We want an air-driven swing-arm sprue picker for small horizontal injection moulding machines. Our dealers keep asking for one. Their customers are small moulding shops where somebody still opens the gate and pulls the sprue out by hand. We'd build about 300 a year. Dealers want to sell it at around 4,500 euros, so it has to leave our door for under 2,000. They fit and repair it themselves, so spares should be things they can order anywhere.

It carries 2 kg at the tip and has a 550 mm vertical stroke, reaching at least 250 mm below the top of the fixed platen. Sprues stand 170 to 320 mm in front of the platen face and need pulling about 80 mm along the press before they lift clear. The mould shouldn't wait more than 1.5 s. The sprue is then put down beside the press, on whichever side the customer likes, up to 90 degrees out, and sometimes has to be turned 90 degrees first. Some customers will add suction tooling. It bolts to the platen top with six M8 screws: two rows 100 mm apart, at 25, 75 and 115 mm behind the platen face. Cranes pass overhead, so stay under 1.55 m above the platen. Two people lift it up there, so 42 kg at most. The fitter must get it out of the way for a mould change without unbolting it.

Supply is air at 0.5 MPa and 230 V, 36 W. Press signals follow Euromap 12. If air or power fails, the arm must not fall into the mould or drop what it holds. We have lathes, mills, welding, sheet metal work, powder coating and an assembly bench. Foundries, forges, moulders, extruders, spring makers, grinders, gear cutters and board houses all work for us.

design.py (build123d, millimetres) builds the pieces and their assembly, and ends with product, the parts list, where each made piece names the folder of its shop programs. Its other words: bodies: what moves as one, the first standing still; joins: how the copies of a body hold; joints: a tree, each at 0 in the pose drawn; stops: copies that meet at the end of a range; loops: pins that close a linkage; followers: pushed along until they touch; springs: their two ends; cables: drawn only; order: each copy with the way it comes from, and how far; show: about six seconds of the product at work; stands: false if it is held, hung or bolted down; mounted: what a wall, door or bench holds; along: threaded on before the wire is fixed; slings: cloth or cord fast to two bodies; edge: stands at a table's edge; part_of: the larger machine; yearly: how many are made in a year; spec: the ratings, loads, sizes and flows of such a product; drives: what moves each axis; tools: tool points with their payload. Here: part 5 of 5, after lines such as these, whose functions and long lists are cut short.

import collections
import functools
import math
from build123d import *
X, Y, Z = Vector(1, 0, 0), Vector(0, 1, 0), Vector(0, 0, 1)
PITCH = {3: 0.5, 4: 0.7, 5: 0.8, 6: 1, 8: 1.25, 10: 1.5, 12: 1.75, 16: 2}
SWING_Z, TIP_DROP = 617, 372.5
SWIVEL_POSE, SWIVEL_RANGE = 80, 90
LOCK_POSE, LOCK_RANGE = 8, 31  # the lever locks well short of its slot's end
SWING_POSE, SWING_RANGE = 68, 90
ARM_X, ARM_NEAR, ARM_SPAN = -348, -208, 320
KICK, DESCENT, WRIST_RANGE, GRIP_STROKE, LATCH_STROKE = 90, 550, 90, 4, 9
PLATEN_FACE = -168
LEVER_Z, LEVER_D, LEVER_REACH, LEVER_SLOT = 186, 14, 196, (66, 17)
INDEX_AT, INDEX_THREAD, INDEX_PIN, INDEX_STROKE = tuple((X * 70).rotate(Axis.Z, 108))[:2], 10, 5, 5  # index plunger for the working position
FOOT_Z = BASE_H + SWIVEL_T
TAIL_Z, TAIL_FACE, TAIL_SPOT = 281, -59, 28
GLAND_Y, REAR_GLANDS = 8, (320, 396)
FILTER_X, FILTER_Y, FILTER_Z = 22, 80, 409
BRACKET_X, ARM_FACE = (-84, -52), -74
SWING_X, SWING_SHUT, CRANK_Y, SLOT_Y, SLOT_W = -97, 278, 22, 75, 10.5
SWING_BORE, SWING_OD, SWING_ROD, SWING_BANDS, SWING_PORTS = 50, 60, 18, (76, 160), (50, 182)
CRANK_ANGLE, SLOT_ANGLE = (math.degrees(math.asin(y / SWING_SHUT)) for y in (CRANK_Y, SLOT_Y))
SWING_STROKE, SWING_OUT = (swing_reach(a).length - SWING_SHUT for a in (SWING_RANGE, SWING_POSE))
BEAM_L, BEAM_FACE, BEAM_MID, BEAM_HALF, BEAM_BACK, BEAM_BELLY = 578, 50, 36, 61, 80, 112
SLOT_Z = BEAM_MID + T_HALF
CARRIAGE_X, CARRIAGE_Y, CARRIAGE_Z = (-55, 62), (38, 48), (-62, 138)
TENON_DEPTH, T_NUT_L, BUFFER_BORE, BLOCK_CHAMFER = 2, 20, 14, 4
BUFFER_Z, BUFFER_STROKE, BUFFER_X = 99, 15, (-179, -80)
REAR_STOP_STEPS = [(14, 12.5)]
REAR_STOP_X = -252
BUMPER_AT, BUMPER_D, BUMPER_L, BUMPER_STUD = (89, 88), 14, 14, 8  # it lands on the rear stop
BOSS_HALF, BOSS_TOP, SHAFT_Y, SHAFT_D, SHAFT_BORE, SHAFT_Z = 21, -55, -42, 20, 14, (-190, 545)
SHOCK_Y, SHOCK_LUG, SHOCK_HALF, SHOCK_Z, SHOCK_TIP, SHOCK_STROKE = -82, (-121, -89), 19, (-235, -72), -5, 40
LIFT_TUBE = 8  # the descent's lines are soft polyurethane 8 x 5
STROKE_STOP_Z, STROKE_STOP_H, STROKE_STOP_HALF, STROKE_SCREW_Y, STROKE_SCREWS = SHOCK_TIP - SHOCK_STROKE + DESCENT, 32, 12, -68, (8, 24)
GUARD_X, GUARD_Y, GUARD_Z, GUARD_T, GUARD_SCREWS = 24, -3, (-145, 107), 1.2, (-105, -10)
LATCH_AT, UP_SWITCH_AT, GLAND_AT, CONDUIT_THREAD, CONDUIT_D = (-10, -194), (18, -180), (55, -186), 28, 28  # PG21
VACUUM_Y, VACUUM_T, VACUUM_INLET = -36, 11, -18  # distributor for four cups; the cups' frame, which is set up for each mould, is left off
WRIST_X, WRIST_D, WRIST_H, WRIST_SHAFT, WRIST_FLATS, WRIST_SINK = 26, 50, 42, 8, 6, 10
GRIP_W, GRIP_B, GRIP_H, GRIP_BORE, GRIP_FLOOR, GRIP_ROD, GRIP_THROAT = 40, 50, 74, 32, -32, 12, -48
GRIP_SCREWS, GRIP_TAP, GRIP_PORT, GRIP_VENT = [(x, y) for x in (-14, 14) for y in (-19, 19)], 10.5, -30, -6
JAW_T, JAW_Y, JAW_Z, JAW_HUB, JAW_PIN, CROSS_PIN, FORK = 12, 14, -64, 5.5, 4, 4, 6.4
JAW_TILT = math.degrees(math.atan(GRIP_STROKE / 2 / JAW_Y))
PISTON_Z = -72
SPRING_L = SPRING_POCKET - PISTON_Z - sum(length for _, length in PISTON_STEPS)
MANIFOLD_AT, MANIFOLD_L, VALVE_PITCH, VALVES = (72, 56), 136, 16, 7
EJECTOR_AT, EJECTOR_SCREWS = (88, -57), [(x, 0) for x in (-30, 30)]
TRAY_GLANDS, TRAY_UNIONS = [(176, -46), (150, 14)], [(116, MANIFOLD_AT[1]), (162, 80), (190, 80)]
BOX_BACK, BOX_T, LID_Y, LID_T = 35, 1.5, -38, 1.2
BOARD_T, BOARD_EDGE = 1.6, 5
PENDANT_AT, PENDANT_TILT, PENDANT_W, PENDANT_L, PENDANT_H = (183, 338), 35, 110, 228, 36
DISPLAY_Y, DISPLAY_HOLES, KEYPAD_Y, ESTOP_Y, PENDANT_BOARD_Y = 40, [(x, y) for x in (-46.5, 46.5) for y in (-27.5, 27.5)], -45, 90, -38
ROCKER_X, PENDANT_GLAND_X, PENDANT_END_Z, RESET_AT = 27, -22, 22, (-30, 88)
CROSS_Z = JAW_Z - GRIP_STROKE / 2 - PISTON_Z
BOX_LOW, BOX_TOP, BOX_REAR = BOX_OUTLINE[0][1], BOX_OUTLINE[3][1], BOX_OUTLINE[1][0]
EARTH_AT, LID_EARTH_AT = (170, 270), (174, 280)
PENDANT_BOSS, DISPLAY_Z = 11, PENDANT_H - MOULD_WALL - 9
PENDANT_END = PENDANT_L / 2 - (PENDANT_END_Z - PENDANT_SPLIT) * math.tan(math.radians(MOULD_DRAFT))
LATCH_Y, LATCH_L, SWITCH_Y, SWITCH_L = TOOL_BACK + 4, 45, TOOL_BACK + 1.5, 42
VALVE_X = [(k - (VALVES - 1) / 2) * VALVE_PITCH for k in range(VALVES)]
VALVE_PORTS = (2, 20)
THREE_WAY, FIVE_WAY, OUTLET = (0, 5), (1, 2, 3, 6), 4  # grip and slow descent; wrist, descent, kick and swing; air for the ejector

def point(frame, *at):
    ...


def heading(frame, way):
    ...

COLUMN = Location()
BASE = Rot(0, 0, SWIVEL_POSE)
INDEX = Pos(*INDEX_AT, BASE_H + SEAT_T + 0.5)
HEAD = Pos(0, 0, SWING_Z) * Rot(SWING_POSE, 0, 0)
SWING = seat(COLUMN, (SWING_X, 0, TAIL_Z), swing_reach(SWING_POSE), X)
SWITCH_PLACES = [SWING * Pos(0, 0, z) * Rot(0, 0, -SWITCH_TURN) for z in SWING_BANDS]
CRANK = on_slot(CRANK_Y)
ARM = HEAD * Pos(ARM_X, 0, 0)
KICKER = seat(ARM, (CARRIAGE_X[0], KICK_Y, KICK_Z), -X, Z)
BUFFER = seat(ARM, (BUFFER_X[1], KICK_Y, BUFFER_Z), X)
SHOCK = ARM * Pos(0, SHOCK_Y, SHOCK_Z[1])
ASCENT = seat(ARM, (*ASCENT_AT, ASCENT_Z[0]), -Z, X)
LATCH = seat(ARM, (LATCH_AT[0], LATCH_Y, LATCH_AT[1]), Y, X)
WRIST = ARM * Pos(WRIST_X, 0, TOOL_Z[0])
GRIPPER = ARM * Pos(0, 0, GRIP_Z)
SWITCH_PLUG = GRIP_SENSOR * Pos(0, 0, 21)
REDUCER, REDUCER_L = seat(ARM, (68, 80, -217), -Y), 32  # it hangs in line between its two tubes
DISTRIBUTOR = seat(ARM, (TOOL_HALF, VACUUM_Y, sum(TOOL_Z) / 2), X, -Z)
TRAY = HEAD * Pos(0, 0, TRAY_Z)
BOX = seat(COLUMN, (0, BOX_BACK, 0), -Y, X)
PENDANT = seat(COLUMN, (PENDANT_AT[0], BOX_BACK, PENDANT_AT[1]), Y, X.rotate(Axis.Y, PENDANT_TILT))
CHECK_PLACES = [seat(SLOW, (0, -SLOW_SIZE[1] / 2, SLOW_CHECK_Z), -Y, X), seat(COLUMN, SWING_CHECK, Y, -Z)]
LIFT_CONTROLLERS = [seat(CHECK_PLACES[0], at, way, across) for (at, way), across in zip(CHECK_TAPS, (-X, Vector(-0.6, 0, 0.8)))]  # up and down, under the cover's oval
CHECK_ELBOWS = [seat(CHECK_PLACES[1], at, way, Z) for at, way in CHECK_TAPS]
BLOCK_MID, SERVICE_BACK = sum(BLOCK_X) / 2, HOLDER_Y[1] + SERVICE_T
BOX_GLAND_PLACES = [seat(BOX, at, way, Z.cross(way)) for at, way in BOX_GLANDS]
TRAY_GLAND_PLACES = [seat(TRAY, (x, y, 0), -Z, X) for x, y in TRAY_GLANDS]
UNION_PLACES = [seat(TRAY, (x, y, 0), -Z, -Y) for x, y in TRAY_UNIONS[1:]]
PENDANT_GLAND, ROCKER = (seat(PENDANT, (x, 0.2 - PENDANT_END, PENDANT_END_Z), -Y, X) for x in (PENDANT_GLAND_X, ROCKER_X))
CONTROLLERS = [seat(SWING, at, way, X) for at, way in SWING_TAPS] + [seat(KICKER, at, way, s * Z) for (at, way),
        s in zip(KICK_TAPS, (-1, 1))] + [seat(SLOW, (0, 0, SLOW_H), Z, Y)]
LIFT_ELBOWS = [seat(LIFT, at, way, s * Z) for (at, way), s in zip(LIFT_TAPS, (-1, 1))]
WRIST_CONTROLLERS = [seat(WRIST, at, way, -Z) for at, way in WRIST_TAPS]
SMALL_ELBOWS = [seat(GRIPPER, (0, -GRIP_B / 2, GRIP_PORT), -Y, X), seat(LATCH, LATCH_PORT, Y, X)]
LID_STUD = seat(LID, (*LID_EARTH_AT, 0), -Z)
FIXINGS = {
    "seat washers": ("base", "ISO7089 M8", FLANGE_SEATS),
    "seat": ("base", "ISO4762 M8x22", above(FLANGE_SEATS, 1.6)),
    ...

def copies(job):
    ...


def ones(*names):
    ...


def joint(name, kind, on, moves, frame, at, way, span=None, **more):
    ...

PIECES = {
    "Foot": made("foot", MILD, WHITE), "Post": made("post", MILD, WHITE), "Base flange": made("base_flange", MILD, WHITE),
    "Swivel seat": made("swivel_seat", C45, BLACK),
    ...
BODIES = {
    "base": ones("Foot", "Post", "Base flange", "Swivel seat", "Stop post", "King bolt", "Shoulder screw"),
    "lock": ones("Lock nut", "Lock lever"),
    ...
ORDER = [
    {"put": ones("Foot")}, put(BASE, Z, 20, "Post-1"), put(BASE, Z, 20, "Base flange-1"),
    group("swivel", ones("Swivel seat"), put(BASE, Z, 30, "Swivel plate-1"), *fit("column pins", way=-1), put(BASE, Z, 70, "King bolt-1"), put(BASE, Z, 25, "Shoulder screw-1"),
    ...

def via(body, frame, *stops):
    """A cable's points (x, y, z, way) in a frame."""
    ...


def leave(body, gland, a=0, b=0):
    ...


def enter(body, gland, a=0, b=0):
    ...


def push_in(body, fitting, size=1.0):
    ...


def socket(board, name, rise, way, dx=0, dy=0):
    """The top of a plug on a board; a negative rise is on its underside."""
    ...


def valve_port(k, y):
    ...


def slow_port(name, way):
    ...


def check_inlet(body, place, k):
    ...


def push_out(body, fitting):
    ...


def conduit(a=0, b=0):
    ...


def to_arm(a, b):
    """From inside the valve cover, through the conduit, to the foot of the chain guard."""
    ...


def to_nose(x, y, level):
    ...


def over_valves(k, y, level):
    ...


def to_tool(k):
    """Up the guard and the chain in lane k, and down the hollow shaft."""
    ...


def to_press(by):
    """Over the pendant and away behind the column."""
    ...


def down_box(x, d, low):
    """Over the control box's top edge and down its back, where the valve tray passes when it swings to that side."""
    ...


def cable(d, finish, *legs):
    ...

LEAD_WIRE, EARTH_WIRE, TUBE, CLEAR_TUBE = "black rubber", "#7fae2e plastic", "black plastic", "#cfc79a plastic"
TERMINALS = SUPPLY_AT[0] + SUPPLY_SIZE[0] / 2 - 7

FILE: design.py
# Rails: mains 100-240 V 0.6 A, by the mains cord to the fused supply; its earth core goes to the box's stud, and on to the supply and the lid.
#   24 V 1.5 A, from the supply to the relay board, and by the link to the control board, sensors and pendant.
#   24 V switched, 0.5 A, for the valves and the signal relays. It runs through the pendant's power switch and stop button, the press's stop and guard contacts,
#     and two force-guided relays in series, which hold themselves in from it. Only the pendant's reset button pulls them in again, and only if both have dropped.
#   5 V 0.5 A, from a converter on the control board and another in the pendant.
# Valves (swing out and home, kick, descent, slow, wrist, grip, suction, blow-off): low-side driver on the control board, 12-way cable, I/O board.
# Air shut-off valve: switched 24 V and a transistor on the control board, by its own lead. The sequencer reads the switched rail, and after a stop waits for a start.
#   With the air off the pilot check valves hold swing and descent where they are, the grip valve's check keeps the jaws shut, the ejector's shuts the vacuum in, and the latch springs out.
# Arm-up, grip and vacuum switches: I/O board, 10-way cable, optocouplers. Swing switches: their own leads, optocouplers.
# Press: seven relays and six optocouplers on the relay board, and the stop button's second contact, by the press cable.
#   The permit to close the mould also runs through an eighth relay, which the arm-up or swing-out switch works directly.
CABLES = [
    cable(8, LEAD_WIRE, via("column", BOX, (TERMINALS, REAR_GLANDS[0], 27, X)), leave("column", BOX_GLAND_PLACES[4]), via("column", COLUMN, (234, -6, 355, Z)), to_press(0)),  # mains cord
    cable(2.5, EARTH_WIRE, via("column", BOX, (BOX_REAR - 12, REAR_GLANDS[0] - 3, 27, -X), (166, 298, 16, (0.2, -1, -0.5)), (*EARTH_AT, 6, -Y))),  # the cord's earth core
    cable(2.5, EARTH_WIRE, via("column", BOX, (TERMINALS, 302, 27, X), (EARTH_AT[0], 290, 22, (0.2, -1, -0.6)), (*EARTH_AT, 6, -Z))),  # the supply's earth
    cable(2.5, EARTH_WIRE, via("column", BOX, (*EARTH_AT, 6, (-0.3, -0.5, 1)), (150, 266, 36, -X), (110, 268, 48, Z), (150, 272, 62, X)), via("column", LID_STUD, (0, 0, 6, -Z))),  # the lid's
    cable(4, "red plastic", via("column", BOX, (TERMINALS, 340, 28, X), (172, 324, 42, -Y), (152, 298, 65, (-1, -1, 0))), socket("relay", "supply", 9, -Z)),  # 24 V
    cable(9, LEAD_WIRE, leave("column", BOX_GLAND_PLACES[5]), to_press(12)),  # press cable
    cable(6, "light grey plastic", socket("relay", "press", 9, (0, -1, 1)), via("column", BOX, (152, 404, 54, (0, -0.5, -1))), leave("column", BOX_GLAND_PLACES[5])[:1]),  # its cores
    cable(4, "light grey plastic", socket("relay", "link", 9, (0, 1, 1)), via("column", BOX, (110, 452, 46, -Z)), socket("control", "link", 9, -Z)),  # link
    cable(5, LEAD_WIRE, socket("control", "pendant", 9, (0.3, 0.6, 0.7)), leave("column", BOX_GLAND_PLACES[3]),
          via("column", COLUMN, (265, 5, 535, X), (335, 25, 490, -Z), (300, 50, 470, (-1, 0, 0.6)), (265, 57, 486, (-1, 0, -0.3))),
          enter("column", PENDANT_GLAND), socket("pendant", "cable", 9, Y)),  # pendant cable
    *[cable(1.5, "red plastic", via("column", PENDANT, (ROCKER_X + 4 * s, 16.2 - PENDANT_END, PENDANT_END_Z, Y)), socket("pendant", "power", 7, Y, 1.25 * s)) for s in (-1, 1)],
    *[cable(1.5, "red plastic", via("column", PENDANT, (6.5, ESTOP_Y + 2.5 * s, 16 + 1.2 * k, X), (32 + 2 * k, 70, 15, -Y), (35 + 2 * k, 5, 20, -Y)),
            socket("pendant", "stop", 7, (0, -1, -1), 0, 3.75 - 2.5 * k)) for k, s in enumerate((-1, -1, 1, 1))],
    *[cable(1.5, "blue plastic", via("column", PENDANT, (RESET_AT[0] + 2 * s, RESET_AT[1], PENDANT_H - 17, -Z), (RESET_AT[0] + 2 * s, 66, 14, -Y), (-28 + 2 * s, 0, 19, -Y),
                                     (-6 + 2 * s, -48, 27, (1, -1, 0))), socket("pendant", "reset", 6, (0, -1, -1), s)) for s in (-1, 1)],
    cable(1, "light grey plastic", via("column", PENDANT, (-4, DISPLAY_Y - 26, DISPLAY_Z - BOARD_T, -Z), (-4, 6, 18, -Y)), socket("pendant", "display", 9, -Y)),
    cable(0.5, "clear", via("column", PENDANT, (0, KEYPAD_Y + 38, PENDANT_H, -Z), (0, KEYPAD_Y + 33, 28, -Y)), socket("pendant", "keypad", 8, -Z)),
    cable(7, LEAD_WIRE, socket("control", "outputs", 9, (0, 0.7, 1)), leave("column", BOX_GLAND_PLACES[1]),
          via("column", COLUMN, (190, 10, 568, X), (285, 0, 545, (1, 0.3, 0)), (280, 45, 590, (-1, 0.2, 0.2))),
          enter("head", TRAY_GLAND_PLACES[0]), via("head", TRAY, (145, -41, 48, -X)), socket("io", "outputs", 9, -Z)),  # 12-way cable
    cable(7, LEAD_WIRE, socket("control", "inputs", 9, (0, 0.7, 1)), leave("column", BOX_GLAND_PLACES[2]),
          via("column", COLUMN, (195, 25, 555, X), (255, 55, 585, (0.3, 0.3, 1)), (200, 70, 615, -X)),
          enter("head", TRAY_GLAND_PLACES[1]), via("head", TRAY, (130, -4, 48, (-1, -0.9, 0))), socket("io", "inputs", 9, -Z)),  # 10-way cable
    *[cable(4, LEAD_WIRE, socket("control", name, 7, (0, 0.5, 1)), leave("column", BOX_GLAND_PLACES[0], 2.2 - 4.4 * k, 1.3),
            via("column", COLUMN, (72, 26, 540 - 5 * k, (-0.4, 1, -0.2))), down_box(62 + 5 * k, 4, 440),
            via("column", COLUMN, (20, 42, 402 - 5 * k, -X), (-48, 54, 400 - 5 * k, (-1, 0.5, 0))),
            via("swing barrel", SWING, (14, 56 - 8 * k, 135 - 45 * k, (-0.4, -0.2, 1 - 1.6 * k))), via("swing barrel", SWITCH_PLACES[1 - k], (-SWING_OD / 2 - 5, 5, 0, -Y)))
            for k, name in enumerate(("swing out", "swing home"))],
    cable(4, LEAD_WIRE, socket("control", "air", 7, (0, 0.5, 1)), leave("column", BOX_GLAND_PLACES[0], 0, -2.5),
          via("column", COLUMN, (79, 22, 534, Y)), down_box(76, 4, 470), via("column", COLUMN, (96, 70, 400, -Z), (FILTER_X + 56, FILTER_Y, FILTER_Z - 40, -X))),  # shut-off lead
    *[cable(2.5, LEAD_WIRE, socket("io", f"valve {k}", 8, Z),
            via("head", TRAY, (MANIFOLD_AT[0] + VALVE_X[min(k, VALVES - 1)] + 4 * (k == VALVES), MANIFOLD_AT[1] - 42, 46, Y))) for k in range(VALVES + 1) if k != OUTLET],
    *[cable(2.5, LEAD_WIRE, socket("io", name, 8, Z), via("head", TRAY, (EJECTOR_AT[0] + x, EJECTOR_AT[1] + 9, 38, -Y)))
      for name, x in (("vacuum", -12), ("blow-off", 0), (f"valve {OUTLET}", 8))],  # the ejector's switch, blow-off and suction
    cable(3, LEAD_WIRE, socket("io", "arm up", 8, Z), via("head", HEAD, (10, 10, 92, (-0.6, 1, 0)), (-2, 70, 86, Y)), to_arm(-6.5, 6.5),
          via("carriage", ARM, (61, 18, -168, Z), (69, 32, -154, Y), (58, 70, -156, (-1, 0.6, 0)), (28, 82, -174, (-1, 0, -0.6)),
              (UP_SWITCH_AT[0], SWITCH_Y + SWITCH_L, UP_SWITCH_AT[1], -Y))),
    cable(3, LEAD_WIRE, socket("io", "grip", 8, Z), via("head", HEAD, (16, 10, 96, (-0.6, 1, 0)), (2, 70, 88, Y)), to_arm(6.5, 6.5), to_tool(4),
          via("arm", ARM, (-20, -52, -232, -Z)), via("wrist", SWITCH_PLUG, (14, 0, 13, -X))),
    cable(CONDUIT_D, "black plastic", conduit()),  # corrugated conduit round the arm's leads and tubes
    # Air: supply hose, swing, grip, wrist, latch, descent, kick, slow descent and vacuum.
    cable(8, CLEAR_TUBE, via("column", COLUMN, (FILTER_X + 42, FILTER_Y, FILTER_Z + 30, Z), (102, BOX_BACK + 5, BOX_TOP, (0.4, -0.3, 1))),
          via("head", TRAY, (TRAY_UNIONS[0][0], TRAY_UNIONS[0][1] - 22, -88, (0, 1, 0.8)), (*TRAY_UNIONS[0], -18, Z))),
    *[cable(6, TUBE, valve_port(6, y), via("head", TRAY, (145 + 10 * k, 76 + 4 * k, 82 + 4 * k, X), (*TRAY_UNIONS[1 + k], 14, -Z))) for k, y in enumerate((2, 20))],
    *[cable(6, TUBE, via("head", UNION_PLACES[k], (20, 0, 15, X)), via("column", COLUMN, (112 + 12 * k, -4 - 8 * k, 580, (-1, 0, -0.8))),
            down_box(84 + 7 * k, 6, 405 - 10 * k), check_inlet("column", CHECK_PLACES[1], k)) for k in range(2)],
    *[cable(6, TUBE, push_out("column", CHECK_ELBOWS[k]), via("column", COLUMN, bow), via("swing barrel", SWING, turn), push_in("swing barrel", CONTROLLERS[1 - k]))
      for k, (bow, turn) in enumerate((((-58, 122, 389, (-0.1, 0.2, 1)), (39, 50, 168, (-0.2, -1, 1))), ((-49, 111, 323, -Z), (40, 62, 31, (-0.1, -1, 0.4)))))],
    cable(4, TUBE, over_valves(0, 2, 119), to_arm(0, 8.8), to_tool(3), via("wrist", GRIPPER, (22, -60, 10, -Z), (36, -46, -24, (0, 1, -0.5))), push_in("wrist", SMALL_ELBOWS[0], 0.7)),
    *[cable(4, TUBE, over_valves(1, y, 123), to_arm(a, 0), to_tool(1 + k), via("arm", ARM, (18 + 14 * k, -42 + 6 * k, -242 - 6 * k, X)), push_in("arm", WRIST_CONTROLLERS[k], 0.7))
      for k, (y, a) in enumerate(zip(VALVE_PORTS, (8.8, -8.8)))],
    cable(4, TUBE, via("head", TRAY, (MANIFOLD_AT[0] - MANIFOLD_L / 2 - 7, MANIFOLD_AT[1], 12, -X), (-15, 74, 16, Y)), to_arm(0, -8.8),
          via("carriage", ARM, (64, 17, -200, -Z), (56, 33, -220, (-0.5, 1, 0)), (34, 47, -214, -X)), push_in("carriage", SMALL_ELBOWS[1], 0.7)),
    # Descent: from its valve through the pilot check valve and a speed controller to each end; the rod's side also passes the slow-down valve.
    *[cable(LIFT_TUBE, TUBE, valve_port(2, y), via("head", TRAY, *stops), check_inlet("head", CHECK_PLACES[0], k))
      for k, (y, stops) in enumerate(zip(VALVE_PORTS, ([(77, 3, 82, (0.7, -1, -0.4)), (122, -40, 34, (1, -0.1, -0.9)), (156, -35, 17, (1, 0.5, 0.1))],
                                                       [(87, 35, 89, (-0.1, -1, -0.1)), (125, -21, 49, (0.5, -0.2, -1)), (170, -26, 15, (1, -0.2, 0.3))])))],
    cable(LIFT_TUBE, TUBE, push_out("head", LIFT_CONTROLLERS[0]), via("head", TRAY, (100, 10, 92, (-1, 0.8, 0))), to_nose(38, 76, 128), to_arm(-4, -4.2),
          via("carriage", ARM, (51, 3.5, GUARD_Z[0], (-0.4, 0, 1)), (31, 2.5, -70, Z), (31, 3, -20, Z), (24, 10, 10, (-0.4, 0, 1)), (19.7, 0, 52, (0, -0.2, 1)), (22.3, -4, 78, Z),
              (22.3, -4, 100, Z), (19.8, 3, 160, (0, 0.1, 1)), (18, 16, 400, Z)),
          push_in("carriage", LIFT_ELBOWS[1])),
    cable(LIFT_TUBE, TUBE, push_out("head", LIFT_CONTROLLERS[1]), via("head", TRAY, (144, -52, 84, (-0.5, 0.1, -0.9)), (131, -21, 56, (0.3, 1.1, -1))), slow_port("fast", X)),
    cable(6, TUBE, push_out("head", CONTROLLERS[4]), via("head", TRAY, (172, 40, 104, -Z), (138, 28, 60, (-0.5, -0.5, -1))), slow_port("slow", X)),
    cable(6, TUBE, valve_port(5, 2), via("head", TRAY, (126, 32, 88, (1, -1, 0))), slow_port("pilot", X)),
    cable(LIFT_TUBE, TUBE, slow_port("cylinder", -X), via("head", TRAY, (112, 10, 74, (-1, 0.5, 0.3))), to_nose(38, 58, 128), to_arm(4, -4.2),
          via("carriage", ARM, (55, 4, GUARD_Z[0], Z), (55.5, 4, -23, Z), (38.5, 8, -6, (-1, 0.2, 0))), push_in("carriage", LIFT_ELBOWS[0])),
    *[cable(6, TUBE, over_valves(3, y, 134), to_arm(a, 3.1),
            via("carriage", ARM, (54, 18, GUARD_Z[0], (-0.3, 0, 1)), (34 + 7 * k, 18, -90, Z), (35, 3 + 7 * k, 25, Z), (27.3, 1.8 + 6.6 * k, 66, Z), (27.3, 1.8 + 6.6 * k, 112, Z),
                (26, 25, level, Y), (x, 72, level - 8, (0, 1, -0.3))),
            push_in("carriage", CONTROLLERS[2 + k])) for k, (y, a, x, level) in enumerate(((2, 3.1, 22, 162), (20, -3.1, 40, 170)))],
    cable(6, TUBE, valve_port(OUTLET, 2), via("head", TRAY, (97, 0, 92, -Y), (EJECTOR_AT[0] + 18, EJECTOR_AT[1], 57, -Z))),
    cable(6, CLEAR_TUBE, via("head", TRAY, (EJECTOR_AT[0] - 18, EJECTOR_AT[1], 57, Z), (50, -15, 88, (-0.5, 1, 0)), (-2, 70, 50, (-0.4, 1, -0.6))),
          via("head", HEAD, (-14, 96, 74, (-0.7, 0.6, 0.4)), (-46, 112, 96, (-1, 0.7, 0.3)), (-100, 170, 104, (-1, 1, -0.1)), (-230, 330, -30, (-0.8, 0, -0.8))),
          via("carriage", REDUCER, (0, 0, 0, Z))),
    cable(4, TUBE, via("carriage", REDUCER, (0, 0, REDUCER_L, Z)), via("carriage", ARM, (68, 4, -185, (-0.1, -0.2, 1))), to_tool(0),
          via("arm", ARM, (24, -60, -228, X), (54, -58, -202, Z)), via("arm", DISTRIBUTOR, (0, VACUUM_INLET, VACUUM_T + 6, -Z))),
]

product = {
    "name": "Air-driven swing picker for sprues, 550 mm stroke",
    "yearly": 300,
    "pieces": PIECES,
    "bodies": {body: names + [c for job, (on, _, _) in FIXINGS.items() if on == body for c in copies(job)] for body, names in BODIES.items()},
    "joins": [
        ["Foot-1", "Post-1", "weld"], ["Post-1", "Base flange-1", "weld"], ["Chain arm-1", "Chain plate-1", "weld"], ["Chain arm-1", "Chain gusset-1", "weld"],  # fillet welds
        [*copies("lid stud"), "Control lid-1", "weld"],
        *[[ring, "Swing shaft-1", "press"] for ring in ones("Main bearing inner ring", "Bearing inner ring")],
        *[[f"Wrist bearing outer ring-{k}", "Wrist housing-1", "press"] for k in (1, 2)], ["Stop bush-1", *copies("wrist stop"), "press"],
        ["Swing bracket-1", "Swing shaft-1", "clamp"], ["Kick block-1", "Kick rod-1", "clamp"], ["Tool block-1", "Guide shaft-1", "clamp"],
        *[[f"Swing switch-{k}", "Swing cylinder-1", "clamp"] for k in (1, 2)], *[[f"End bush-{k}", "Guide shaft-1", "press"] for k in (1, 2)],
        *[[f"Track rod-{k}", "Beam-1", "crimp"] for k in (1, 2)],  # the rods are laid in open grooves, and the beam's lips are rolled down onto them
        *[[copy, piece, "press"] for job, piece in (("guide pins", "Carriage-1"), ("jaw pins", "Gripper body-1"), ("cross pin", "Gripper piston-1"),
                                                   ("column pins", "Swivel plate-1"), ("beam pins", "Swing bracket-1"), ("wrist stop", "Tool bracket-1"),
                                                   ("tray nuts", "Valve tray-1"), ("io standoffs", "Valve tray-1"), ("box nuts", "Control box-1"),
                                                   ("box standoffs", "Control box-1"), ("earth stud", "Control box-1")) for copy in copies(job)],
        *[[f"Magnet-{k}", "Pendant back-1", "glue"] for k in (1, 2, 3)], *[[f"Magnet-{k}", "Control box-1", "magnet"] for k in (2, 3)],
        ["Keypad-1", "Pendant front-1", "glue"], ["Power switch-1", "Pendant front-1", "snap"], *[[f"Blanking plug-{k}", "Control box-1", "snap"] for k in (1, 2, 3)],
    ],
    "joints": [
        joint("lock", "screw", "base", "lock", BASE, (0, 0, LEVER_Z), -Z, (0, LOCK_RANGE), pitch=PITCH[16]),
        joint("swivel", "hinge", "base", "column", BASE, (0, 0, FOOT_Z - 5), Z, (SWIVEL_POSE - SWIVEL_RANGE, SWIVEL_POSE), after={"lock": LOCK_RANGE},
              holds_by=["King bolt-1", "Swivel plate-1"]),
        joint("index", "slide", "column", "index pin", INDEX, (0, 0, 0), -Z, (0, INDEX_STROKE), after={"lock": LOCK_RANGE, "swivel": SWIVEL_POSE},
              holds_by=ones("Index pin", "Index plunger")),
        # The crank's setting gives 50 to 90 degrees to either side of the press. The range is that of the setting drawn
        joint("swing", "hinge", "column", "head", HEAD, (0, 0, 0), X, (-SWING_POSE, SWING_RANGE - SWING_POSE), after={"swing setting": 0}),
        joint("swing setting", "hinge", "head", "crank", HEAD, (BRACKET_X[1], 0, TAIL_Z - SWING_Z), X, (CRANK_ANGLE - SLOT_ANGLE, CRANK_ANGLE + SLOT_ANGLE),
              after={"swing": -SWING_POSE}, holds_by=[*copies("crank slot washer"), "Swing bracket-1"]),
        joint("swing tail", "hinge", "column", "swing barrel", SWING, (0, 0, 0), X),
        joint("swing stroke", "slide", "swing barrel", "swing rod", SWING, (0, 0, 200), Z, (-SWING_OUT, SWING_STROKE - SWING_OUT)),
        joint("kick setting", "slide", "head", "kick block", ARM, (BLOCK_MID, BEAM_BACK, SLOT_Z), X, (ARM_NEAR - ARM_SPAN - ARM_X, ARM_NEAR - KICK - ARM_X),
              holds_by=["Tenon nut-1", "Beam-1"]),
        joint("kick limit", "slide", "head", "rear stop", HEAD, (REAR_STOP_X, BEAM_BACK, SLOT_Z), X,
              (ARM_X + CARRIAGE_X[0] + BUMPER_L + REAR_STOP_STEPS[0][0] / 2 - REAR_STOP_X, BRACKET_X[0] - T_NUT_L / 2 - REAR_STOP_X), holds_by=["T-nut-1", "Beam-1"]),
        joint("kick", "slide", "kick block", "carriage", KICKER, (0, 0, 0), -Z, (0, KICK)),
        joint("kick absorber", "slide", "kick block", "kick plunger", BUFFER, (0, 0, 0), Z, (0, BUFFER_STROKE)),
        joint("latch", "slide", "carriage", "latch pin", LATCH, (0, 0, 0), Z, (0, LATCH_STROKE)),
        # The top position is set over 100 by moving the holder's two screws along the carriage's row of holes, which is no joint here
        joint("descent", "slide", "carriage", "arm", ARM, (0, SHAFT_Y, BOSS_TOP), -Z, (0, DESCENT), after={"latch": LATCH_STROKE}),
        joint("stroke setting", "slide", "arm", "stroke stop", ARM, (0, SHAFT_Y, STROKE_STOP_Z + STROKE_STOP_H / 2), -Z, (0, DESCENT), holds_by=ones("Stroke stop", "Guide shaft")),
        joint("descent absorber", "slide", "carriage", "descent plunger", SHOCK, (0, 0, 0), -Z, (0, SHOCK_STROKE)),
        joint("ascent absorber", "slide", "carriage", "ascent plunger", ASCENT, (0, 0, 0), Z, (0, BUFFER_STROKE)),
        joint("wrist", "hinge", "arm", "wrist", WRIST, (0, 0, -WRIST_H), -Z, (0, WRIST_RANGE)),
        joint("grip", "slide", "wrist", "piston", GRIPPER, (0, 0, GRIP_FLOOR), Z, (0, GRIP_STROKE)),
        joint("far jaw", "hinge", "wrist", "far jaw", GRIPPER, (0, JAW_Y, JAW_Z), -X, (0, 2 * JAW_TILT)),
        joint("near jaw", "hinge", "wrist", "near jaw", GRIPPER, (0, -JAW_Y, JAW_Z), X, (0, 2 * JAW_TILT)),
    ],
    "stops": [{"joint": "swivel", "at": SWIVEL_POSE, "between": ["Dog-1", "Stop post-1"]}, {"joint": "swivel", "at": SWIVEL_POSE - SWIVEL_RANGE, "between": ["Dog-2", "Stop post-1"]},
              *[{"joint": "wrist", "at": angle, "between": ones("Stop bush", "Wrist housing")} for angle in (0, WRIST_RANGE)]],
    "loops": [{"between": ["swing rod", "crank"], "at": point(HEAD, SWING_X, *CRANK), "axis": [1, 0, 0]},
              *[{"type": "slot", "between": [jaw, "piston"], "at": point(GRIPPER, 0, 0, PISTON_Z + CROSS_Z), "axis": [1, 0, 0],
                 "along": heading(GRIPPER, Y.rotate(Axis.X, s * JAW_TILT))} for jaw, s in (("far jaw", 1), ("near jaw", -1))]],
    "followers": [{"joint": "kick absorber", "between": ["Kick absorber cap-1", "Nose plate-1"], "toward": 1},
                  {"joint": "descent absorber", "between": ["Descent absorber cap-1", "Stroke stop-1"], "toward": -1},
                  {"joint": "ascent absorber", "between": ["Ascent absorber cap-1", "Tool block-1"], "toward": 1}],
    "springs": [{"copy": "Gripper spring-1", "from": ["wrist", point(GRIPPER, 0, 0, 0)], "to": ["piston", point(GRIPPER, 0, 0, -SPRING_L)]}],
    "slings": [["Cable chain-1", "carriage", "arm"]],
    "drives": [{"joint": "swing", "by": ones("Swing cylinder", "Swing rod"), "rated": 50, "peak": 60, "speed": 180},
               {"joint": "kick", "by": ones("Kick cylinder", "Kick rod"), "rated": 130, "peak": 156, "speed": 600},
               {"joint": "descent", "by": ones("Descent cylinder", "Descent rod"), "rated": 205, "peak": 246, "speed": 2845},
               {"joint": "wrist", "by": ones("Wrist actuator", "Wrist shaft"), "rated": 1.8, "peak": 2.1, "speed": 300},
               {"joint": "grip", "by": ones("Gripper body", "Gripper piston"), "rated": 283, "peak": 353, "speed": 80},
               {"joint": "latch", "by": ones("Latch cylinder", "Latch pin"), "rated": 30, "peak": 40, "speed": 100}],
    "tools": [{"on": "Gripper body-1", "at": point(ARM, 0, 0, -TIP_DROP), "payload_kg": 2}],
    "cables": CABLES,
    "order": ORDER,
    "show": [{"move": {"swing setting": 0, **move}, "seconds": seconds} for move, seconds in (
        ({"lock": LOCK_RANGE, "swing": -SWING_POSE}, 0.6), ({"swivel": SWIVEL_POSE}, 0.7), ({"index": INDEX_STROKE}, 0.1), ({"lock": 0, "latch": LATCH_STROKE, "kick": KICK}, 0.3),
        ({"descent": DESCENT}, 0.5), ({"kick": 0}, 0.3), ({"grip": GRIP_STROKE}, 0.2), ({"kick": KICK}, 0.3), ({"descent": 0}, 0.5), ({"swing": SWING_RANGE - SWING_POSE}, 0.7),
        ({"descent": DESCENT, "wrist": WRIST_RANGE}, 0.6), ({"grip": 0}, 0.2), ({"descent": 0, "wrist": 0}, 0.5), ({"swing": -SWING_POSE}, 0.6))],
    "stands": False, "mounted": ["Foot-1"], "part_of": "injection moulding machine", "edge": [*heading(BASE, -X)[:2], -PLATEN_FACE],
    "spec": {"grams": 35000, "volts": 230, "watts": 36, "mates": [["Foot-1", "holes 100"]],
             # A hand on the lock lever, the air's limit, the arm's landing on its absorber, and the swing cylinder's full push.
             "loads": [{"joint": "lock", "newtons": 250}, {"in": "Gripper body-1", "bar": 6}, {"on": "Stroke stop-1", "newtons": 600, "way": heading(ARM, Z)},
                       {"on": "Crank pin-1", "newtons": 1180, "way": heading(SWING, Z), "at": point(HEAD, SWING_X, *CRANK)},
                       {"on": "Tail pin-1", "newtons": 1180, "way": heading(SWING, -Z), "at": point(SWING, 0, 0, 0)}],
             "flows": [{"of": "air", "bar": 6, "in": point(GRIPPER, 0, -19, GRIP_PORT), "out": point(GRIPPER, 0, 12, GRIP_PORT), "bore": 1.8}]},
}
